We make battery-powered ride-on cars for children, with a 24 V system and a driven rear wheel.
We need a motor gearbox that sits on the rear axle and turns that wheel, for new cars and as a spare part.

1. Volume is 100,000 a year. This is a cheap product, and cost weighs heavily in every choice.
2. The car's 20 mm steel axle passes right through the unit and carries it. The unit must not rock on the axle by more than 0.5 degrees.
3. A pocket in the car's body keeps the unit from turning. It is 207 mm long, with the axle 61 mm from one end. One long side is straight, 53 mm from the axle. The other is 57 mm from the axle until 46 mm behind it, then runs in to 44 mm at the far end.
4. The wheel's coupler has a socket 49 mm across and 16 mm deep. Ten evenly spaced ribs, 3.6 mm thick, stand inward to 41 mm across and rise 12 mm from its bottom.
5. Along the axle, the unit may measure 185 mm at most, electrical connectors included.
6. Mass is 0.9 kg at most.
7. Unloaded wheel speed at 24 V is 100 to 155 rpm, in both directions.
8. It must give 6 N m at 90 rpm or more, for half an hour in 40 °C air.
9. A child will hold the pedal down against a kerb. A few seconds with the wheel blocked must damage nothing.
10. With the power off, an adult must be able to push the car.
11. The motor must be replaceable without opening the gear case.
12. It works outdoors, on grass, sand and wet paving. Grease must stay in and grit out.
13. The car's loom ends in a two-pole connector with 6.3 mm blades.

**Design reasoning**

**From 24 volts to a blocked wheel**

The steady duty is 6 N m at 90 rpm, or 57 W at the wheel. A brushed 555-size motor for 24 V, with 30,000 rpm unloaded and 115 W greatest output, covers that cheaply. Its stall torque follows from the greatest output, which falls at half speed and half torque: 2 × 115 W / 1,571 rad/s = 146 N mm.

The speed window asks for a reduction between 30,000/155 = 194 and 30,000/100 = 300. I settle on 216:1, which gives 139 rpm. With 80% efficiency assumed, a blocked wheel puts 0.146 × 216 × 0.8 = 25 N m through the train. That stall sizes the teeth, since it is four times the running load.

**Folding four stages into the pocket**

A worm would give the reduction in fewer pieces, but a thread shallow enough for that tends to lock, and the car must roll when pushed. Spur gears let the wheel drive the motor backward. They also mould and sinter cheaply.

Three spur stages would crowd the pocket. Suppose the last stage keeps its 3.2:1 and the other two share the rest evenly. Even at 194:1 they then need about 7.8 each, and a 78-tooth wheel of module 1.75 is 136 mm across in a pocket 110 mm wide. An uneven split, 12 and 5, still asks for a first wheel of 96 mm. So I take four: 58/10, 42/12, 33/10 and 29/9.

Their centre distances are 27.4, 34.3, 37.7 and 57.3 mm. Laid in a straight line, with half the motor and half the output gear at the ends, they need 221 mm, and the pocket has 207. I fold the train into a zigzag, with each wheel one level above the last and partly over it. The motor then stands only 114 mm from the axle, and the case is 205 mm long and about 107 mm wide. In plan it follows the pocket, so that its tail bears on the pocket's sides. At a lever of about 100 mm, the 25 N m becomes 250 N there.

The motor hangs outside, under the tail. This leaves its vents free and lets it come off alone. Its 13 mm boss centres in the floor, and two M3 screws hold it from inside. The hole for the boss is 13.1 mm and the motor pinion only 10 mm across, so motor and pinion withdraw together. Two tubes in the cover lead a screwdriver to the screws, and a soft cap closes each. Their washers are captive: a loose one could slide flat through the 4.5 mm between tube and floor into the gears, but a screw with its 7 mm washer can't.

**Teeth that grow with the torque**

I take about 5.5% loss per stage. At stall the three intermediate shafts carry 0.8, 2.7 and 8.3 N m, and the tooth forces are about 36, 105, 300 and 610 N. Modules of 0.8, 1.25, 1.75 and 3 mm, on faces of 6, 10, 13 and 15.5 mm, hold force/(face × module) between 7 and 14 MPa throughout.

The wheels are plastic, for cost and quiet. The first gear is acetal, with wheel and pinion moulded in one, because 105 N is little for its teeth. In the next two shafts the pinion has 10 or 9 teeth, and each tooth works over three times as often as a wheel tooth. Those pinions are sintered steel, hardened, and their wheels are nylon moulded round the lower ends of the teeth. Nylon bears a moulded-in insert well. It also runs through the pinion's bore, so nylon and not sintered steel turns on the pin. The motor pinion is sintered too, and pressed on the shaft with 0.005 to 0.015 mm of grip. That needs a motor shaft ordered to h5.

The idlers turn on bought hardened dowels of 5, 8 and 10 mm, pressed into blind seats in the base. The output mesh alone would bend the 10 mm pin as a cantilever to about 650 N × 22 mm / 98 mm³ = 145 MPa, which is easy for the steel. The plastic seat is what would give, so the cover holds every pin's other end.

**A hollow output on a plastic spigot**

The output gear is nylon and runs on a 43 mm spigot of the base. It therefore keeps its mesh when the unit is off the axle. Both faces run as moulded, so I allow 0.7 mm of play on the diameter. Five gussets, 10 mm high at the spigot, hold it upright against the tooth force. There is none under the third wheel, which needs the room. Behind every tooth gap of the gear stands a rib, which supports a thin rim without a thick, sinking section. The hub stands 20 mm clear of the collar and has ten open slots for the coupler's ribs.

The axle runs in a separate sleeve inside the spigot. A bore only 20 mm long with 0.2 mm of play would rock 0.57 degrees, so the sleeve is 48 mm long. Moulding draft would open a plain bore to 20.9 mm at both ends and let it rock about 1.1 degrees. Six parallel lands at 20.2 mm carry the axle instead.

**Case and assembly**

Base and cover are injection moulded in glass-filled polypropylene, which is cheap and takes up almost no water, so the gear centres stay put. At 100,000 a year the moulds pay. Both pull straight, with drafted main walls 2 to 2.5 mm thick. Floor, rim and cover step up with the train, because a flat lid would enclose an empty space over the motor's end. A lip inside the rim and a collar round the hub make the seal, without a gasket. Two felt rings close the ways past the output gear. One is cut 74 mm across and pressed into the collar's 73 mm bore, where its squeeze alone holds it, and rubs on the hub. Glue would hold poorly on polypropylene. The other lies on the spigot's rim, under a lip inside the hub.

Pins go into the bare base first. The motor follows with its pinion on, then its two screws with thread-locker. The four gears drop on in order from first to output, the last with its felt already in the hub, and are greased with a lithium grease safe for plastics. The cover's flared sockets find the pins, and six 2.9 × 13 mm thread-forming screws each grip about 10 mm of pillar. The collar's felt and the two tube caps follow. Two push-on receptacles and a two-pole plug join the motor to the loom.

**Check against the brief**

- Axle: met by calculation, and to be tested on mouldings. It can shift up to 0.23 mm sideways among the six lands, which over 45 mm lets it rock 0.29 degrees. Mouldings vary by about 0.1 mm, and with lands that much larger across, 0.3 mm / cos 30° over 45 mm is 0.44 degrees. That leaves 0.04 mm for a thin axle, whose tolerance must be checked. Three lands would let it shift 0.35 mm and rock 0.44 degrees as drawn, and 0.03 mm more across would use up the margin. Between the lands the bore is looser, 20.4 to 20.9 mm, and carries nothing.
- Pocket: met, 205 mm long and at least 1 mm clear all round.
- Coupler: met. The hub, 48 mm across and 20 mm clear, fits the socket of 49 × 16 mm. The slots narrow from 4.4 to 3.95 mm and are 13 mm deep, for 3.6 × 12 mm ribs.
- Length along the axle: met as drawn, about 165 mm of the 185 from hub to receptacles. The guard has to fit into the 20 mm left.
- Mass: met without the guard and the current limit, to be weighed with them. The nominal figure is 0.73 kg; the pieces as drawn come nearer 0.8 kg, which leaves 0.1 kg for both.
- Unloaded speed: met, 139 rpm both ways. I estimate up to 0.3 N m of drag in the felts, which takes off about 2 rpm.
- 6 N m at 90 rpm: met by calculation with a cool motor. The motor gives 35 N mm at about 22,800 rpm, so the wheel turns at 106 rpm, or 104 with the felts' drag. The half hour, in which a hot winding costs speed, is to be tested; I estimate about 120 °C at the motor if it has a fan inside. That burns a hand, so the motor needs a vented guard, which must come off without opening the gear case and be on during the test. Until then, safety to the touch is missed. The case's edge is only about 7 mm outside the motor, so the guard's air gap, its vents, its own heat and the leads' way out have to be worked out. So has the creep of the polypropylene floor, to which the hot motor is screwed.
- Blocked wheel: missed by the sum when warm and damp, and to be tested. If one tooth takes everything, I estimate 53 to 64 MPa in the last two wheels. Dry nylon bears that, but warm, damp nylon yields near 45 MPa, so it relies on the next tooth sharing. The spigot's gussets reach up to 50 MPa against about 55 for the warm material. Reversing at speed may still break teeth. An electronic current limit in the motor's leads must hold the torque, both ways, to 60% of stall: 0.6 × 64 = 38 MPa. The motor stalls at about 4 × 115 W / 24 V = 19 A, so the limit is about 11.5 A. The blocked winding takes 24 V × 19 A, or about 460 W, and at the limit 0.6² of that, 165 W. How many seconds it bears this isn't known yet, and the limit must cut off before then. Its circuit, cooling and housing have to be worked out. It adds cost, and reversing must be tested with it.
- Pushing: nothing locks; the effort is to be tested.
- Motor change: met, through the cover's tubes, once their caps are pulled out.
- Grit and grease: missed at the motor until a guard shields it, and to be tested at the gear case, whose known ways in are closed. Without caps, the two screwdriver tubes would be open 8 mm holes into the case. The pin sockets are blind, because a 3 mm vent over each pin would be closed only by the pin's loose fit. Fine sand passes the 0.5 mm gap above the output gear, so the collar's felt covers it. This felt is cut 56 mm across inside for a hub of 57.9 mm, and its 0.9 mm of squeeze a side outlasts the hub's 0.35 mm of play. Sand can also enter the hub's open end, and the second felt stops it at the spigot's rim. That felt is 3.5 mm thick in a height of 2.5 mm, so the gear's 0.5 mm of float doesn't free it. The lip, the collar and both felts are to be tested, wet and worn. The motor itself is still open: sand and splashes can enter its two 16 × 5 mm vents, so the guard must shield them and still let air through.
- Loom: met by the plug, which takes two 6.3 mm blades and is rated 20 A, for a stall of 19 A.
- Cost: not costed. Pieces, moulds, guard and current limit must be priced before release.

Two more weak spots stay open. With the output gear pushed outward by its 0.35 mm of radial play, backlash in the last mesh doubles to about 0.5 mm. Measured mouldings must show how far the spigot's play can shrink. The first mesh has small teeth, and at its worst tolerances little more than one pair is in contact. Its centre distance and tip diameters need closer limits, which have to be set.

The model that follows doesn't yet have the motor guard or the current limit. Both hold up its release.

design.py (build123d, millimetres) builds the pieces and their assembly, and ends with product, the parts list, where each made piece names the folder of its shop programs. Its other words: bodies: what moves as one, the first standing still; joins: how the copies of a body hold; joints: a tree, each at 0 in the pose drawn; loose: taken away before the rest moves; couples: gears, screws, belts and cables; cables: drawn only; order: each copy with the way it comes from, and how far; show: about six seconds of the product at work; stands: false if it is held, hung or bolted down; mounted: what a wall, door or bench holds; beside: lies by the product; part_of: the larger machine; yearly: how many are made in a year; spec: the ratings, loads, sizes and flows of such a product; tolerances: datums, sizes and fits that matter, by piece.

FILE: design.py
from collections import namedtuple
from functools import cache
from math import acos, atan2, cos, degrees, radians, tan

from build123d import *


# All heights count along the output axis from the face that the motor seats on.
WALL, FLOOR, RIB, BOSS_WALL, EDGE_R = 2, 2.5, 1.8, 1.5, 1
DRAFT, FINE_DRAFT, STEP_DRAFT, RECESS_DRAFT = 1, 0.6, 2, 10
PLAY, END_FLOAT, CHAMFER = 0.2, 0.5, 0.4  # running fit on the diameter, play along the pins, the mouth of a hole

# Case in plan
END_R, NOSE_X, NOSE_R, TAIL_X, TAIL_Y, TAIL_R = 52, 60, 7, -145, 42, (39, 44)
CROWN_X, CROWN_R, CROWN_SLOPE = -46, 80, 4.5  # the bulge beside the third wheel
PILLARS = [(-95.5, 40.5), (-135.5, 12.5), (-110, -42.5), (-31.5, 45.5), (-31, -43), (52, 0)]
TIES = [98, 180, 257, 86, 270, 0]  # the way from each pillar to the wall

# Base
RIM_LOW, RIM_HIGH, RAMP_FOOT, RAMP_TOP = 24, 54.5, -54, -35
FLOOR_MID, FLOOR_HIGH, BILGE_R = 8.5, 23.5, 5  # outside levels of the stepped floor
STEP_X, STEP_Y, STEP_SLANT = -49.5, 12, 24  # the step up to the high floor
PILLAR_D, PILLAR_DROP, RIB_TOP = 6.5, 2.5, 10
GUSSET_H, GUSSET_SLOPE = 10, 13  # the high floor's ribs rise toward the spigot and hold it square against the teeth's force
PILOT_D, PILOT_DEPTH, PILLAR_CORE = 2.4, 11.5, 3.2
WELL_R, SEAT_RIBS = 31.5, (-45, 0, 45)  # the high floor's bay for the third wheel, and the ribs that brace its pin's seat
SPIGOT_D, SPIGOT_BORE, SPIGOT_TOP = 43, 35.5, 69  # the output gear's journal, whose rim lies inside the hub
SPIGOT_PLAY = 0.7  # on the diameter: both faces run as moulded, each within 0.2
AXLE_D, AXLE_FOOT, AXLE_TOP, SPOKES, LANDS = 20, 0, 48, 6, 6  # sleeve for the car's 20 mm axle, to both sides of the floor

# Gear train from motor to output, 216 to 1
Gear = namedtuple("Gear", "module teeth shift tip_d low high relief", defaults=[0])
PINIONS = [Gear(0.8, 10, 0.3, 10, 5, 17), Gear(1.25, 12, 0.4, 18.4, 10, 23, 0.07), Gear(1.75, 10, 0.35, 22, 15, 37.5), Gear(3, 9, 0.25, 34, 27, 53.5)]
WHEELS = [Gear(0.8, 58, 0, 48, 5, 11), Gear(1.25, 42, 0, 55, 12.5, 22.5, 0.07), Gear(1.75, 33, -0.3, 60.2, 24, 37, 0.07), Gear(3, 29, -0.15, 92.2, 38, 53.5, 0.1)]
HEADINGS = [-93.5, -16.5, 48.5, -12]  # from each pinion toward its wheel
PRESSURE_ANGLE, PARALLEL_DEPTH = 20, 7.8
WEB, RECESSES, RIMS = 3, [1, 2, 2.5, 0], [2.5, 3, 3.5, 2.5]
# Ribs under the webs. The output gear has one behind every tooth gap, so that each tooth stands on an arch between two
WHEEL_RIBS, ARCH_R, SHOULDER_CORE = [6, 6, 11, 29], 2.5, 3
PINION_BORES = {0: 3.16, 2: 11, 3: 14}  # H5, pressed on the motor's h5 shaft, 0.005 to 0.015 tight; lined with the wheel's nylon as a bearing
EJECTORS, EJECTOR_D, EJECTOR_DEPTH, EJECTOR_PHASE = 4, 5.5, 0.2, 15
SHOULDER_D, SHOULDER_TOP, HUB_D, HUB_BORE, HUB_TOP = 58, 70, 48, 40.5, 93
SLOTS, SLOT_W, SLOT_DEPTH, SLOT_PHASE = 10, 4.4, 13, -5.5

# Gear pins: hardened dowels to ISO 8734, each trapped between its seat's floor and the cover
Pin = namedtuple("Pin", "d length lead grip top boss_d")
PINS = [Pin(5, 35, 0.8, 0.05, 30.5, 10), Pin(8, 45, 1.6, 0.06, 46, 14.5), Pin(10, 55, 2, 0.07, 61, 15)]
LEAD_ANGLE, PIN_END_R = 15, 0.5

# Cover
TERRACE, TERRACE_R = 41, 1.2
WHEEL_HOUSE_R, PINION_HOUSE_R, OUTPUT_HOUSE_R = 34.5, (16.5, 22), 50.5
PAD_D, PAD_H = 25, 1.5
OPENING_D, COLLAR_D, COLLAR_BORE, COLLAR_H = 61, 77.5, 73.5, 16
TUBE_BORE, TUBE_WALL, TUBE_END, TUBE_DRAFT = 8, 1, 7, 0.8  # guides that pass the motor screws with their washers
FLARE, FLARE_DEPTH = 0.8, 3  # the sockets' mouths find the pins
SCREW_HOLE, COUNTERBORE = 3.4, 7
LIP = 1.5

# Seals, as squeezed in place: the felts' outside, inside and height; the tube caps' head, its height and the plug's depth
HUB_FELT, RIM_FELT, TUBE_CAP = (73.3, 58, 4), (39.8, 32, 2.5), (11, 1.2, 5)

# Motor of size 555, with that size's standard face
MOTOR_D, MOTOR_L, BOSS_D, BOSS_H, SHAFT_D, SHAFT_L = 35.8, 57, 13, 4.5, 3.175, 20
MOTOR_HOLE_PITCH, MOTOR_THREAD, AIR_SLOT, AIR_SLOT_Z = 25, 3, (16, 5), -44
TAB_PITCH, TAB, RECEPTACLE, PLUG = 22, (0.5, 4.8, 7), (3, 7, 13.5), (24, 18, 9)

# Pan-head screws: thread, length, head, tip; the motor screw's captive washer: outside, thickness
MOTOR_SCREW, CASE_SCREW, HEAD_H, WASHER = (3, 6, 5.6, 0.35), (2.9, 13, 5.5, 1.1), 2.4, (7, 0.5)

UP, DOWN = (Align.CENTER, Align.CENTER, Align.MIN), (Align.CENTER, Align.CENTER, Align.MAX)
FAR = 200


def polar(r, angle):
    return Vector(r, 0).rotate(Axis.Z, angle)


def working_r(gear):
    return gear.module * (gear.teeth / 2 + gear.shift)


def root_r(gear):
    return working_r(gear) - 1.25 * gear.module


def rim_at(x):
    return RIM_LOW if x < RAMP_FOOT else RIM_HIGH


AXES = [Vector()]  # motor, three pins, output
for stage in (3, 2, 1, 0):
    AXES.insert(0, AXES[0] - polar(working_r(PINIONS[stage]) + working_r(WHEELS[stage]), HEADINGS[stage]))
MOTOR_HOLES = [AXES[0] + (side * MOTOR_HOLE_PITCH / 2, 0) for side in (-1, 1)]


def cone(d, start, end, angle=FINE_DRAFT, at=(0, 0)):
    """A drafted boss or hole of diameter d at height start, which narrows toward end."""
    height, (x, y, *_) = abs(end - start), at
    return Solid.make_cone(d / 2, d / 2 - height * tan(radians(angle)), height, Plane((x, y, start), x_dir=(1, 0, 0), z_dir=(0, 0, end - start)))


def mouth(d, z, width, depth, at=(0, 0)):
    """The lead-in of a hole d at height z: width a side, and depth up or down."""
    return cone(d + 2 * width, z, z + depth, degrees(atan2(width, abs(depth))), at)


def drafted(plan, start, end, angle):
    """A prism with that plan at height start, which narrows upward (or, with a negative angle, downward)."""
    with BuildPart() as prism:
        extrude(Pos(Z=start) * plan, end - start, dir=(0, 0, 1))
        draft(prism.faces().filter_by(Axis.Z, reverse=True), Plane.XY.offset(start), angle)
    return prism.part


def round_edge(part, d, z):
    return [e for e in part.edges().filter_by(GeomType.CIRCLE).filter_by_position(Axis.Z, z, z) if abs(2 * e.radius - d) < 1.5]


def tooth_outline(gear, z, phase, thin=0):
    """Involute teeth with fully rounded roots, one of them at the angle phase, cut back all round by thin."""
    involute = lambda angle: tan(angle) - angle
    pressure, pitch = radians(PRESSURE_ANGLE), 360 / gear.teeth
    base_r, backlash = gear.module * gear.teeth / 2 * cos(pressure), 0.1 + 0.05 * gear.module
    half = pitch / 4 + degrees((2 * gear.shift * tan(pressure) - backlash / 2 / gear.module) / gear.teeth + involute(pressure) - thin / base_r)
    foot, tip = max(base_r, root_r(gear) + 0.4 * gear.module - thin), gear.tip_d / 2 - thin
    flank = [(r, half - degrees(involute(acos(base_r / r)))) for r in (foot + (tip - foot) * (k / 4) ** 1.5 for k in range(5))]
    with BuildSketch(Plane.XY.offset(z)) as outline:
        with BuildLine():
            for middle in (phase + k * pitch for k in range(gear.teeth)):
                rising, falling = ([polar(r, middle + side * angle) for r, angle in flank] for side in (-1, 1))
                Spline(rising)
                ThreePointArc(rising[-1], polar(tip, middle), falling[-1])
                Spline(falling[::-1])
                ThreePointArc(falling[0], polar(root_r(gear) - thin, middle + pitch / 2), rising[0].rotate(Axis.Z, pitch))
        make_face()
    return outline.sketch


def moulded_teeth(gear, phase):
    # Flanks are parallel as deep as a mould lets them go; beyond that they ease off by about what a tooth bends in running
    levels = {gear.low: 0, min(gear.low + PARALLEL_DEPTH, gear.high): 0, gear.high: gear.relief}
    return Solid.make_loft([tooth_outline(gear, z, phase, thin).wire() for z, thin in levels.items()], ruled=True)


def wheel_blank(stage, hub_d):
    """A toothed rim on a web, with a tooth gap toward its pinion."""
    wheel = WHEELS[stage]
    inner_r, web_top = root_r(wheel) - RIMS[stage], wheel.high - RECESSES[stage]
    with BuildPart() as blank:
        add(moulded_teeth(wheel, HEADINGS[stage] + 180 + 180 / wheel.teeth))
        if RECESSES[stage]:
            add(cone(2 * inner_r, wheel.high, web_top, RECESS_DRAFT), mode=Mode.SUBTRACT)
        if stage < 2:  # the ejector pins' round seats
            with Locations((0, 0, web_top)), PolarLocations(inner_r - EJECTOR_D * 0.7, EJECTORS, EJECTOR_PHASE):
                Cylinder(EJECTOR_D / 2, 2 * EJECTOR_DEPTH, mode=Mode.SUBTRACT)
        with BuildPart(mode=Mode.SUBTRACT) as pockets:  # cored from below between ribs
            with BuildSketch(Plane.XY.offset(wheel.low)):
                Circle(inner_r)
                Circle(hub_d / 2, mode=Mode.SUBTRACT)
                with PolarLocations(inner_r, WHEEL_RIBS[stage], HEADINGS[stage] + 180):
                    Rectangle(2 * inner_r - hub_d / 2, RIB, mode=Mode.SUBTRACT)
            extrude(amount=web_top - WEB - wheel.low, taper=FINE_DRAFT)
            corners = pockets.edges().filter_by_position(Axis.Z, wheel.low + 0.5, web_top)
            if stage < 3:
                fillet(corners, EDGE_R)
            else:
                fillet([e for e in corners.filter_by(GeomType.CIRCLE, reverse=True) if e.distance_to((0, 0, wheel.low)) > inner_r - 1], ARCH_R)
    return blank.part


@cache
def steel_pinion(stage):
    gear = PINIONS[stage]
    with BuildPart() as pinion:
        extrude(tooth_outline(gear, gear.low, HEADINGS[stage]), gear.high - gear.low)
        with Locations((0, 0, gear.high)):
            Hole(PINION_BORES[stage] / 2)
    return pinion.part


def make_motor_pinion():
    return steel_pinion(0)


def make_second_pinion():
    return steel_pinion(2)


def make_third_pinion():
    return steel_pinion(3)


def make_first_gear():
    with BuildPart() as gear:
        add(wheel_blank(0, PINS[0].d + 2 * RIMS[0]))
        add(moulded_teeth(PINIONS[1], HEADINGS[1]))
        Hole((PINS[0].d + PLAY) / 2)
    return gear.part


def wheel_on_pinion(stage):
    """The wheel is moulded round the lower end of the next pinion's teeth, and through its bore."""
    wheel, pinion = WHEELS[stage], PINIONS[stage + 1]
    hub_d, hub_top = pinion.tip_d + 2 * WALL, wheel.high - 1
    with BuildPart() as part:
        add(wheel_blank(stage, hub_d))
        add(cone(hub_d, wheel.high - RECESSES[stage], hub_top, RECESS_DRAFT))
        with Locations((0, 0, wheel.low)):
            Cylinder(PINION_BORES[stage + 1] / 2, pinion.high - wheel.low, align=UP)
        add(steel_pinion(stage + 1), mode=Mode.SUBTRACT)
        if stage == 2:  # cored between the pinion's coarse teeth
            with PolarLocations(pinion.tip_d / 2 - BOSS_WALL, pinion.teeth, HEADINGS[stage + 1] + 180 / pinion.teeth):
                add(cone(pinion.module, wheel.low, hub_top - WALL), mode=Mode.SUBTRACT)
        Hole((PINS[stage].d + PLAY) / 2)
    return part.part


def make_second_wheel():
    return wheel_on_pinion(1)


def make_third_wheel():
    return wheel_on_pinion(2)


def make_output_gear():
    wheel = WHEELS[3]
    with BuildPart() as hub:
        add([cone(SHOULDER_D + 2 * WALL, wheel.high, wheel.high - WALL), cone(SHOULDER_D, wheel.high, SHOULDER_TOP), cone(HUB_D, SHOULDER_TOP, HUB_TOP)])
        add(cone(HUB_BORE, HUB_TOP, SPIGOT_TOP, DRAFT), mode=Mode.SUBTRACT)
        fillet(round_edge(hub, SHOULDER_D, wheel.high), EDGE_R)
        fillet(hub.edges().filter_by(GeomType.CIRCLE).filter_by_position(Axis.Z, SHOULDER_TOP, HUB_TOP), EDGE_R / 2)
        for k in range(SLOTS):  # the ribs of the car wheel's coupler lie in these
            with BuildSketch(Plane.YZ.rotated((0, 0, SLOT_PHASE + k * 360 / SLOTS))) as slot, Locations((0, HUB_TOP)):
                Trapezoid(SLOT_W, SLOT_DEPTH, 90 - DRAFT, rotation=180, align=(Align.CENTER, Align.MIN))
                fillet(slot.vertices().group_by(Axis.Y)[0], EDGE_R)
            extrude(amount=HUB_D, mode=Mode.SUBTRACT)
    with BuildPart() as gear:
        felt_top = SPIGOT_TOP + RIM_FELT[2]  # a lip inside the hub holds the felt on the spigot's rim
        add([wheel_blank(3, HUB_D), hub.part, cone(HUB_BORE, felt_top, felt_top + WALL)])
        add(cone(RIM_FELT[1], felt_top + 2 * WALL, felt_top - WALL), mode=Mode.SUBTRACT)
        journal = cone(SPIGOT_D + SPIGOT_PLAY, wheel.low, SPIGOT_TOP)  # runs on the base's spigot
        between_ribs = [HEADINGS[3] + 180 + (k + 0.5) * 360 / WHEEL_RIBS[3] for k in range(WHEEL_RIBS[3])]
        cores = [cone(SHOULDER_CORE, wheel.high - WEB, SHOULDER_TOP - WEB, at=polar(HUB_D / 2 + WALL, a)) for a in between_ribs]  # hollow the shoulder
        add([journal, *cores], mode=Mode.SUBTRACT)
    return gear.part


def case_outline(inset=0):
    """The case in plan: two round corners at the motor's end, and a nose on the round of the output."""
    flank = degrees(acos((END_R - NOSE_R) / (NOSE_X - NOSE_R)))
    corner = lambda a, b: polar(END_R / cos(radians(b - a) / 2), (a + b) / 2)  # where two tangents of the round meet
    crown_y = END_R / cos(radians(CROWN_SLOPE)) - CROWN_X * tan(radians(CROWN_SLOPE))
    corners = [(TAIL_X, TAIL_Y), (TAIL_X, -END_R), corner(-90, -flank), corner(-flank, flank), corner(flank, 90 - CROWN_SLOPE), (CROWN_X, crown_y)]
    with BuildSketch() as outline:
        with BuildLine():
            FilletPolyline(corners, radius=[*TAIL_R, END_R, NOSE_R, END_R, CROWN_R], close=True)
        make_face()
        if inset:
            offset(amount=-inset)
    return outline.sketch


def below_rim(lift=0):
    """All that lies under the stepped joint face, moved up by lift."""
    back = lift * tan(atan2(RIM_HIGH - RIM_LOW, RAMP_TOP - RAMP_FOOT) / 2)
    with BuildPart() as room:
        with BuildSketch(Plane.XZ) as side:
            Polygon((-FAR, -FAR), (FAR, -FAR), (FAR, RIM_HIGH + lift), (RAMP_TOP - back, RIM_HIGH + lift), (RAMP_FOOT - back, RIM_LOW + lift), (-FAR, RIM_LOW + lift), align=None)
            foot, top = side.vertices().sort_by(Axis.X)[2:4]
            fillet(foot, 2 * FLOOR - lift)
            fillet(top, FLOOR + lift)
        extrude(amount=FAR, both=True)
    return room.part


def tub(share=0):
    """The base's outside (share 0) or the room in it (share 1), on its three floor levels."""
    inset, lift = share * WALL, share * FLOOR
    with BuildSketch() as middle:
        with Locations((RAMP_FOOT + WALL - inset, 0)):
            Rectangle(FAR, FAR, align=(Align.MIN, Align.CENTER))
        with Locations(AXES[3]):
            Circle(PINS[2].d + inset)
    with BuildSketch() as high:
        with Locations((STEP_X - inset, 0)):
            Trapezoid(2 * (STEP_Y + FAR / 1.5 / tan(radians(STEP_SLANT))), FAR / 1.5, STEP_SLANT, rotation=90, align=(Align.CENTER, Align.MAX))
        with Locations(AXES[3]):
            Circle(WELL_R + WALL - inset, mode=Mode.SUBTRACT)
    with BuildPart() as body:
        for level, step in ((0, middle), (FLOOR_MID, high), (FLOOR_HIGH, None)):
            with BuildPart() as layer:
                add(drafted(case_outline(inset), RIM_HIGH, level + lift, -DRAFT))
                fillet(layer.edges().group_by(Axis.Z)[0], BILGE_R - inset)
                if step:
                    add(drafted(step.sketch, 0, RIM_HIGH, DRAFT), mode=Mode.SUBTRACT)
    return body.part


def rib(a, b, foot, top):
    a, b = Vector(a), Vector(b)
    with BuildPart() as web:
        with BuildSketch(Plane((a + b) / 2 + (0, 0, foot), x_dir=b - a, z_dir=(0, 0, 1))):
            Rectangle((b - a).length, RIB)
        extrude(amount=top - foot, taper=FINE_DRAFT)
    return web.part


def make_base():
    deck, spokes = FLOOR_HIGH + FLOOR, [30 + k * 360 / SPOKES for k in range(SPOKES)]
    with BuildPart() as room:
        add(tub(1))
        for at, tie in zip(map(Vector, PILLARS), TIES):
            top = rim_at(at.X) - PILLAR_DROP
            add([cone(PILLAR_D, top, 0, -FINE_DRAFT, at), rib(at, at + polar(2 * PILLAR_D, tie), 0, top - WALL)], mode=Mode.SUBTRACT)
        add([rib(a, b, 0, RIB_TOP) for a, b in ((PILLARS[0], AXES[3]), (PILLARS[2], AXES[2]))], mode=Mode.SUBTRACT)
    with BuildPart() as base:
        add(tub())
        add(below_rim(), mode=Mode.INTERSECT)
        add(room, mode=Mode.SUBTRACT)
        with BuildPart():
            add([rib(polar(AXLE_D / 2, a), polar(END_R - BOSS_WALL, a), deck, deck + GUSSET_H) for a in spokes if a != 150])  # none under the third wheel
            add(cone(SPIGOT_D, deck + GUSSET_H, deck, GUSSET_SLOPE - 90), mode=Mode.INTERSECT)
        with BuildPart():
            add(cone(SPIGOT_D + 2 * (WHEELS[3].low - deck) * tan(radians(FINE_DRAFT)), deck, SPIGOT_TOP))
            add(cone(SPIGOT_BORE, SPIGOT_TOP, deck), mode=Mode.SUBTRACT)
        add([cone(AXLE_D + 3 * WALL, deck, end) for end in (AXLE_FOOT, AXLE_TOP)])
        add([rib(polar(AXLE_D / 2, a), polar(SPIGOT_BORE / 2, a), deck, WHEELS[3].low) for a in spokes])
        add([cone(AXLE_D + 2 * PLAY, FLOOR_HIGH, end, -FINE_DRAFT) for end in (AXLE_FOOT, AXLE_TOP)], mode=Mode.SUBTRACT)
        with Locations((0, 0, AXLE_FOOT)), PolarLocations((AXLE_D + PLAY) / 2, LANDS):  # parallel lands carry the axle from end to end
            Box(1, RIB, AXLE_TOP - AXLE_FOOT, align=(Align.MIN, Align.CENTER, Align.MIN))
        add(mouth(AXLE_D, AXLE_FOOT, FLARE, FLARE_DEPTH), mode=Mode.SUBTRACT)
        add([rib(AXES[3], AXES[3] + polar(WELL_R + 1, HEADINGS[3] + a), FLOOR_MID + FLOOR, WHEELS[2].low - WALL) for a in SEAT_RIBS])
        for pin, at, wheel, level in zip(PINS, AXES[1:], WHEELS, (0, 0, FLOOR_MID)):  # blind pin seats
            foot, seat_d = pin.top - pin.length, pin.d - pin.grip
            add([cone(pin.d + 2 * FLOOR, wheel.low, level, -FINE_DRAFT, at), cone(pin.d + 2 * FLOOR, level, foot - FLOOR, STEP_DRAFT, at)])
            add([Pos(at) * make_pin(pin._replace(d=seat_d)), mouth(seat_d, wheel.low, CHAMFER, -2 * CHAMFER, at)], mode=Mode.SUBTRACT)
        for at in PILLARS:
            top = rim_at(at[0]) - PILLAR_DROP
            add([cone(PILOT_D, top, top - PILOT_DEPTH, at=at), cone(PILLAR_CORE, top - PILOT_DEPTH - WALL, 0, -FINE_DRAFT, at)], mode=Mode.SUBTRACT)
            add(mouth(PILOT_D - PLAY, top, CHAMFER + PLAY, -CHAMFER - PLAY, at), mode=Mode.SUBTRACT)
        with Locations(AXES[0]):
            Hole((BOSS_D + 0.1) / 2)
        with Locations(MOTOR_HOLES):
            Hole(SCREW_HOLE / 2)
    return base.part


def terraces(inset=0):
    """The cover's outside as a solid, or with inset the room under it."""
    with BuildSketch() as middle:
        SlotCenterPoint((0, AXES[3].Y), AXES[3], 2 * (WHEEL_HOUSE_R - inset))
        with Locations(AXES[2]):
            Circle(PINION_HOUSE_R[0] - inset)
    with BuildSketch() as upper:
        Circle(OUTPUT_HOUSE_R - inset)
        with Locations(AXES[3]):
            Circle(PINION_HOUSE_R[1] - inset)
    with BuildPart() as body:
        add(below_rim(FLOOR - inset))
        for plan, top in ((middle, TERRACE - inset), (upper, RIM_HIGH + FLOOR - inset)):
            with BuildPart() as terrace:
                add(drafted(plan.sketch, top, RIM_LOW - 1, STEP_DRAFT))
                fillet(terrace.edges().filter_by_position(Axis.Z, RIM_LOW, top - 1), FLOOR + inset)
                if not inset:
                    fillet(terrace.edges().group_by(Axis.Z)[-1], TERRACE_R)
    return body.part

def make_cover():
    low, high = RIM_LOW + FLOOR, RIM_HIGH + FLOOR
    with BuildPart() as cover:
        extrude(case_outline(), high)
        add(terraces(), mode=Mode.INTERSECT)
        fillet(cover.edges().filter_by_position(Axis.Z, 1, high + 1), EDGE_R)
        add(cone(PAD_D, low, low + PAD_H, RECESS_DRAFT, AXES[1]))
        fillet(round_edge(cover, PAD_D, low + PAD_H), EDGE_R)
        add([terraces(FLOOR), cone(PAD_D - 2 * FLOOR, RIM_LOW, RIM_LOW + PAD_H, RECESS_DRAFT, AXES[1])], mode=Mode.SUBTRACT)
        with BuildPart():  # a lip inside the base's wall
            add(drafted(case_outline(WALL + PLAY), RIM_HIGH, 0, -DRAFT))
            extrude(case_outline(2 * WALL), RIM_HIGH, mode=Mode.SUBTRACT)
            add(below_rim(), mode=Mode.INTERSECT)
            add(below_rim(-LIP), mode=Mode.SUBTRACT)
        add(cone(COLLAR_D, high, high + COLLAR_H, STEP_DRAFT))
        add(cone(COLLAR_BORE, high + COLLAR_H, high), mode=Mode.SUBTRACT)
        fillet(round_edge(cover, COLLAR_D, high), EDGE_R)
        add(cone(OPENING_D + 2 * WALL, RIM_HIGH, WHEELS[3].high + END_FLOAT, RECESS_DRAFT))  # thrust ring
        add(cone(OPENING_D, high, WHEELS[3].high), mode=Mode.SUBTRACT)
        for pin, at, pinion, plate in zip(PINS, AXES[1:], PINIONS[1:], (low + PAD_H, TERRACE, high)):
            add([cone(pin.boss_d, plate, pin.top + FLOOR, STEP_DRAFT, at), cone(pin.boss_d, plate, pinion.high + END_FLOAT, STEP_DRAFT, at)])
            fillet(round_edge(cover, pin.boss_d, pin.top + FLOOR) + round_edge(cover, pin.boss_d, plate), EDGE_R)
            with Locations((at.X, at.Y, pin.top + END_FLOAT)):
                Cylinder((pin.d + PLAY) / 2, pin.length, align=DOWN, mode=Mode.SUBTRACT)
            add(mouth(pin.d + PLAY, pinion.high + END_FLOAT, FLARE, FLARE_DEPTH, at), mode=Mode.SUBTRACT)
        for at in MOTOR_HOLES:
            add(cone(TUBE_BORE + 2 * TUBE_WALL, low, TUBE_END, TUBE_DRAFT, at))
            add(cone(TUBE_BORE, low, TUBE_END, TUBE_DRAFT, at), mode=Mode.SUBTRACT)
        for x, y in PILLARS:
            add(cone(COUNTERBORE + 2 * BOSS_WALL, rim_at(x) + 0.5, rim_at(x) - PILLAR_DROP, RECESS_DRAFT, (x, y)))
            with Locations((x, y, rim_at(x) + FLOOR)):
                CounterBoreHole(SCREW_HOLE / 2, COUNTERBORE / 2, WALL)
            add(mouth(COUNTERBORE, rim_at(x) + FLOOR, CHAMFER, -CHAMFER, (x, y)), mode=Mode.SUBTRACT)
    return cover.part


def make_motor():
    with BuildPart() as motor:
        Cylinder(MOTOR_D / 2, MOTOR_L, align=DOWN)
        fillet(motor.edges().filter_by(GeomType.CIRCLE), 1)
        Cylinder(BOSS_D / 2, BOSS_H, align=UP)
        with Locations((0, 0, BOSS_H)):
            Hole(SHAFT_D / 2 + 0.02, 2 * BOSS_H)
        with GridLocations(MOTOR_HOLE_PITCH, 0, 2, 1):
            Hole(MOTOR_THREAD / 2, 2 * MOTOR_THREAD)
        for side in (-1, 1):
            with BuildSketch(Plane.YZ.offset(side * MOTOR_D / 2)), Locations((0, AIR_SLOT_Z)):
                SlotOverall(*AIR_SLOT)
            extrude(amount=4, both=True, mode=Mode.SUBTRACT)
        with Locations((0, 0, -MOTOR_L)):  # rear bearing and terminal tabs
            Cylinder(BOSS_D / 2, BOSS_H, align=DOWN)
            with GridLocations(TAB_PITCH, 0, 2, 1):
                Box(*TAB, align=DOWN)
    return motor.part


def make_motor_shaft():
    with BuildPart() as shaft:
        with Locations((0, 0, SHAFT_L)):
            Cylinder(SHAFT_D / 2, SHAFT_L + BOSS_H - END_FLOAT, align=DOWN)
        chamfer(shaft.edges().sort_by(Axis.Z)[-1], 0.3)
    return shaft.part


def make_pin(pin):
    with BuildPart() as part:
        with Locations((0, 0, pin.top)):
            Cylinder(pin.d / 2, pin.length - pin.lead, align=DOWN)
        fillet(part.edges().sort_by(Axis.Z)[-1], PIN_END_R)
        add(cone(pin.d, pin.top - pin.length + pin.lead, pin.top - pin.length, LEAD_ANGLE))
    return part.part


def make_screw(d, length, head_d, tip):
    with BuildPart() as screw:
        Cylinder(d / 2, length, align=DOWN)
        chamfer(screw.edges().sort_by(Axis.Z)[0], tip)
        Cylinder(head_d / 2, HEAD_H, align=UP)
        fillet(screw.edges().sort_by(Axis.Z)[-1], HEAD_H / 2)
        with Locations((0, 0, HEAD_H)), PolarLocations(0, 2, angular_range=180):
            Box(d, 0.7, HEAD_H, mode=Mode.SUBTRACT)
    return screw.part


def make_motor_screw():
    """Its washer is put on before the thread is rolled, and can't come off."""
    with BuildPart() as screw:
        add(make_screw(*MOTOR_SCREW))
        Cylinder(WASHER[0] / 2, WASHER[1], align=DOWN)
    return screw.part


def make_receptacle():
    """The insulated push-on end of a lead."""
    with BuildPart() as receptacle:
        Box(*RECEPTACLE, align=DOWN)
        fillet(receptacle.edges().filter_by(Axis.Z), 1)
        Box(TAB[0] - 0.04, TAB[1] - 0.04, TAB[2], align=DOWN, mode=Mode.SUBTRACT)  # it pinches the tab
    return receptacle.part


def make_plug():
    """The two-pole plug that joins the motor's leads to the car's harness."""
    with BuildPart() as plug:
        Box(*PLUG, align=(Align.MIN, Align.CENTER, Align.MIN))
        with Locations((PLUG[0], 0, PLUG[2] / 2)), GridLocations(0, PLUG[1] / 2, 1, 2):
            Box(PLUG[0], PLUG[1] / 2 - 2, PLUG[2] - 2, mode=Mode.SUBTRACT)
    return plug.part


def make_felt(outside, inside, height):
    """A felt ring, drawn as its neighbours squeeze it."""
    with BuildPart() as felt:
        Cylinder(outside / 2, height, align=UP)
        Hole(inside / 2)
    return felt.part


def make_tube_cap():
    """The soft cap of a screwdriver tube, drawn as the tube squeezes it."""
    head_d, head_h, depth = TUBE_CAP
    with BuildPart() as cap:
        Cylinder(head_d / 2, head_h, align=UP)
        fillet(cap.edges().sort_by(Axis.Z)[-1], head_h / 2)
        add(cone(TUBE_BORE + 0.06, 0, -depth, TUBE_DRAFT))
    return cap.part


OPENED = True
CASE = Pos(0, 0, 9.2) * Rot(0, 31.5, 0) * Rot(-1, 0, 0)
LID = Pos(-0.5, -101.5, -34.1) * Rot(0, 0, 0.5) * Rot(0, 16, 0) * Rot(3.4, 0, 0) if OPENED else CASE
SCREW_PLACES = [Pos(-160, -70 + 9 * k, CASE_SCREW[2] / 2) * Rot(0, 84, 0) if OPENED else CASE * Pos(x, y, rim_at(x) + FLOOR - WALL) for k, (x, y) in enumerate(PILLARS)]
PLUG_PLACE = Pos(-50, 20, 0)
ON_AXIS = [CASE * Pos(at) for at in AXES]
ON_TABS = [ON_AXIS[0] * Pos(side * TAB_PITCH / 2, 0, -MOTOR_L - 1) for side in (1, -1)]

if __name__ == "__main__":
    motor_screw, case_screw, receptacle, tube_cap = make_motor_screw(), make_screw(*CASE_SCREW), make_receptacle(), make_tube_cap()
    assembly = Compound(children=[
        CASE * make_base(),  # Base-1
        ON_AXIS[0] * make_motor(),  # Motor-1
        ON_AXIS[0] * make_motor_shaft(),  # Motor shaft-1
        ON_AXIS[0] * make_motor_pinion(),  # Motor pinion-1
        *[CASE * Pos(at.X, at.Y, FLOOR + WASHER[1]) * motor_screw for at in MOTOR_HOLES],  # Motor screw
        ON_AXIS[1] * make_pin(PINS[0]),  # First pin-1
        ON_AXIS[2] * make_pin(PINS[1]),  # Second pin-1
        ON_AXIS[3] * make_pin(PINS[2]),  # Third pin-1
        ON_AXIS[1] * make_first_gear(),  # First gear-1
        ON_AXIS[2] * make_second_wheel(),  # Second wheel-1
        ON_AXIS[2] * make_second_pinion(),  # Second pinion-1
        ON_AXIS[3] * make_third_wheel(),  # Third wheel-1
        ON_AXIS[3] * make_third_pinion(),  # Third pinion-1
        ON_AXIS[4] * make_output_gear(),  # Output gear-1
        ON_AXIS[4] * Pos(0, 0, SPIGOT_TOP) * make_felt(*RIM_FELT),  # Rim felt-1
        LID * make_cover(),  # Cover-1
        LID * Pos(0, 0, RIM_HIGH + FLOOR) * make_felt(*HUB_FELT),  # Hub felt-1
        *[LID * Pos(at.X, at.Y, RIM_LOW + FLOOR) * tube_cap for at in MOTOR_HOLES],  # Tube cap
        *[place * case_screw for place in SCREW_PLACES],  # Case screw
        *[place * receptacle for place in ON_TABS],  # Receptacle
        PLUG_PLACE * make_plug(),  # Plug-1
    ])


def point(place, *xyz):
    return list((place * Pos(*xyz)).position)


OUTWARD = list(Plane(CASE).z_dir)
INWARD = [-v for v in OUTWARD]
LID_OUTWARD = list(Plane(LID).z_dir)
SHAFTS = {"motor": ["Motor shaft-1", "Motor pinion-1"], "first": ["First gear-1"], "second": ["Second wheel-1", "Second pinion-1"],
          "third": ["Third wheel-1", "Third pinion-1"], "output": ["Output gear-1", "Rim felt-1"]}
NAMES = list(SHAFTS)
CASE_SCREWS = [f"Case screw-{k + 1}" for k in range(len(PILLARS))]
COVER = ["Cover-1", "Hub felt-1", "Tube cap-1", "Tube cap-2"]
MOTOR = "brushed DC motor 555, 24 V, 30000 rpm, 115 W"
BLACK, WHITE = "#2c323c plastic", "#eef0ea plastic"

product = {
    "name": "Ride-on car drive gearbox, 24 V",
    "yearly": 100000,
    "part_of": "ride-on car",
    "stands": False,
    "mounted": ["Base-1"],  # it hangs on the car's axle, and a pocket of the body keeps it from turning
    "beside": CASE_SCREWS if OPENED else [],
    "pieces": {
        "Base": {"folder": "base", "material": "PP-GF30", "finish": BLACK},
        "Cover": {"folder": "cover", "material": "PP-GF30", "finish": BLACK},
        "First gear": {"folder": "first_gear", "material": "acetal (POM)", "finish": WHITE},
        "Second wheel": {"folder": "second_wheel", "material": "PA6", "finish": WHITE},
        "Third wheel": {"folder": "third_wheel", "material": "PA6", "finish": WHITE},
        "Output gear": {"folder": "output_gear", "material": "PA6", "finish": WHITE},
        **{f"{name} pinion": {"folder": f"{name.lower()}_pinion", "material": "sintered steel", "finish": "steel"} for name in ("Motor", "Second", "Third")},
        **{f"{name} pin": {"bought": f"hardened dowel pin {pin.d} m6 x {pin.length}, steel, ISO 8734", "material": "hardened steel, 60 HRC", "finish": "steel"}
           for name, pin in zip(("First", "Second", "Third"), PINS)},
        "Motor": {"bought": MOTOR, "material": "steel", "finish": "zinc steel", "grams": 235,
                  "threads": [{"male": False, "d": MOTOR_THREAD, "pitch": 0.5, "from": [x, 0, 0], "to": [x, 0, -MOTOR_THREAD]} for x in (-MOTOR_HOLE_PITCH / 2, MOTOR_HOLE_PITCH / 2)]},
        "Motor shaft": {"bought": MOTOR, "material": "steel", "finish": "steel", "grams": 2},
        "Motor screw": {"bought": "pan-head screw with captive washer M3 x 6, ISO 10644", "material": "steel", "finish": "zinc steel",
                        "threads": [{"male": True, "d": MOTOR_THREAD, "pitch": 0.5, "from": [0, 0, -WASHER[1]], "to": [0, 0, -MOTOR_SCREW[1]]}]},
        "Case screw": {"bought": "TAPPING 2.9x13"},
        "Receptacle": {"bought": "insulated push-on flag receptacle 4.8 x 0.5", "material": "brass", "finish": BLACK, "grams": 1},
        "Plug": {"bought": "two-pole plug for 6.3 mm blades, 24 V 20 A", "material": "PA6", "finish": WHITE, "grams": 4},
        "Hub felt": {"bought": "felt ring 74 x 56 x 4", "material": "wool felt", "finish": WHITE, "grams": 2},
        "Rim felt": {"bought": "felt ring 40 x 32 x 3.5", "material": "wool felt", "finish": WHITE, "grams": 0.4},
        "Tube cap": {"bought": "soft plug for an 8 mm hole", "material": "NBR rubber", "finish": BLACK, "grams": 0.4},
    },
    "tolerances": {"Motor pinion": {"features": [{"at": [0, 0, (PINIONS[0].low + PINIONS[0].high) / 2], "size": "H5"}]}},
    "bodies": {"case": ["Base-1"], **SHAFTS},
    "joins": [*[[f"{name} pin-1", "Base-1", "press"] for name in ("First", "Second", "Third")], ["Motor pinion-1", "Motor shaft-1", "press"],
              ["Second wheel-1", "Second pinion-1", "overmould"], ["Third wheel-1", "Third pinion-1", "overmould"],
              ["Motor screw-1", "Motor-1", "glue"], ["Motor screw-2", "Motor-1", "glue"],  # thread-locker
              ["Rim felt-1", "Output gear-1", "press"], ["Hub felt-1", "Cover-1", "press"],
              ["Tube cap-1", "Cover-1", "press"], ["Tube cap-2", "Cover-1", "press"],
              ["Receptacle-1", "Motor-1", "press"], ["Receptacle-2", "Motor-1", "press"]],  # they spring onto the tabs and pull off by hand
    "joints": [{"name": name, "type": "hinge", "on": "case", "moves": name, "at": point(place, 0, 0, z), "axis": OUTWARD}
               for name, place, z in zip(NAMES, ON_AXIS, [0, *(wheel.high for wheel in WHEELS)])],
    "couples": [{"follows": b, "drive": a, "ratio": -pinion.teeth / wheel.teeth, "between": [SHAFTS[b][0], SHAFTS[a][-1]]}
                for a, b, pinion, wheel in zip(NAMES, NAMES[1:], PINIONS, WHEELS)],
    # The battery, the pedal and reversing switches and the breaker are the car's, beyond the plug.
    "cables": [{"d": 2.6, "finish": f"{colour} plastic", "through": [
        ["case", point(tab, 0, side * RECEPTACLE[1] / 2, 3 - RECEPTACLE[2]), [1, side, 0]],
        ["case", point(PLUG_PLACE, -35, side * 16, 2), [1, 0, 0]],
        ["case", point(PLUG_PLACE, 0, side * PLUG[1] / 4, PLUG[2] / 2), [1, 0, 0]]]} for colour, tab, side in zip(("red", "black"), ON_TABS, (1, -1))],
    "order": [
        {"put": ["Base-1"]},
        {"put": ["First pin-1", "Second pin-1", "Third pin-1"], "from": OUTWARD, "travel": 60},
        {"group": "drive", "steps": [{"put": ["Motor-1", "Motor shaft-1"]}, {"put": ["Motor pinion-1"], "from": OUTWARD, "travel": 20}]},
        {"put": ["@drive"], "from": INWARD, "travel": 30},
        {"put": ["Motor screw-1", "Motor screw-2"], "from": OUTWARD, "travel": 40},
        {"put": SHAFTS["first"], "from": OUTWARD, "travel": 40},
        *[step for name in ("second", "third") for step in (
            {"group": name, "steps": [{"put": SHAFTS[name][1:]}, {"put": SHAFTS[name][:1], "from": INWARD, "travel": 30}]},  # moulded on, not slid on
            {"put": ["@" + name], "from": OUTWARD, "travel": 50})],
        {"group": "output", "steps": [{"put": ["Output gear-1"]}, {"put": ["Rim felt-1"], "from": INWARD, "travel": 50}]},
        {"put": ["@output"], "from": OUTWARD, "travel": 40},  # teeth, pins and spigot are then greased; the grease is not drawn
        {"put": ["Cover-1"], "from": [0, -1, 0] if OPENED else OUTWARD, "travel": 90},
        {"put": CASE_SCREWS, "from": [-1, 0, 0] if OPENED else OUTWARD, "travel": 90},
        {"put": COVER[1:], "from": LID_OUTWARD, "travel": 40},
        {"put": ["Receptacle-1", "Receptacle-2"], "from": INWARD, "travel": 15},
        {"put": ["Plug-1"], "from": [0, 1, 0], "travel": 60},
    ],
    "show": [{"move": {"motor": 1080}, "seconds": 2, "steady": True}, {"move": {"motor": 27000}, "seconds": 4, "steady": True}],
    # The motor's greatest output is 115 W, so it stalls at 146 N mm: a blocked wheel takes 25 N m through the train at 80%. It runs at 6.
    "spec": {"volts": 24, "watts": 115, "grams": 730, "loads": [{"joint": "output", "newton_metres": 25}],
             "work": [{"drive": "motor", "by": "motor", "out": "output", "travel": 1.67, "newtons": 6000, "rated": 44}]},
}

if OPENED:
    for name in ("first", "second", "output"):  # without the cover all four gears lift off, but only in turn, from the output gear down
        product["joints"][NAMES.index(name)]["lifts_off"] = True
    product["bodies"]["cover"] = COVER
    product["joints"].append({"name": "cover", "type": "slide", "on": "case", "moves": "cover", "at": point(LID, 0, 0, RIM_HIGH), "axis": [0, -1, 0], "range": [0, 30], "loose": True})
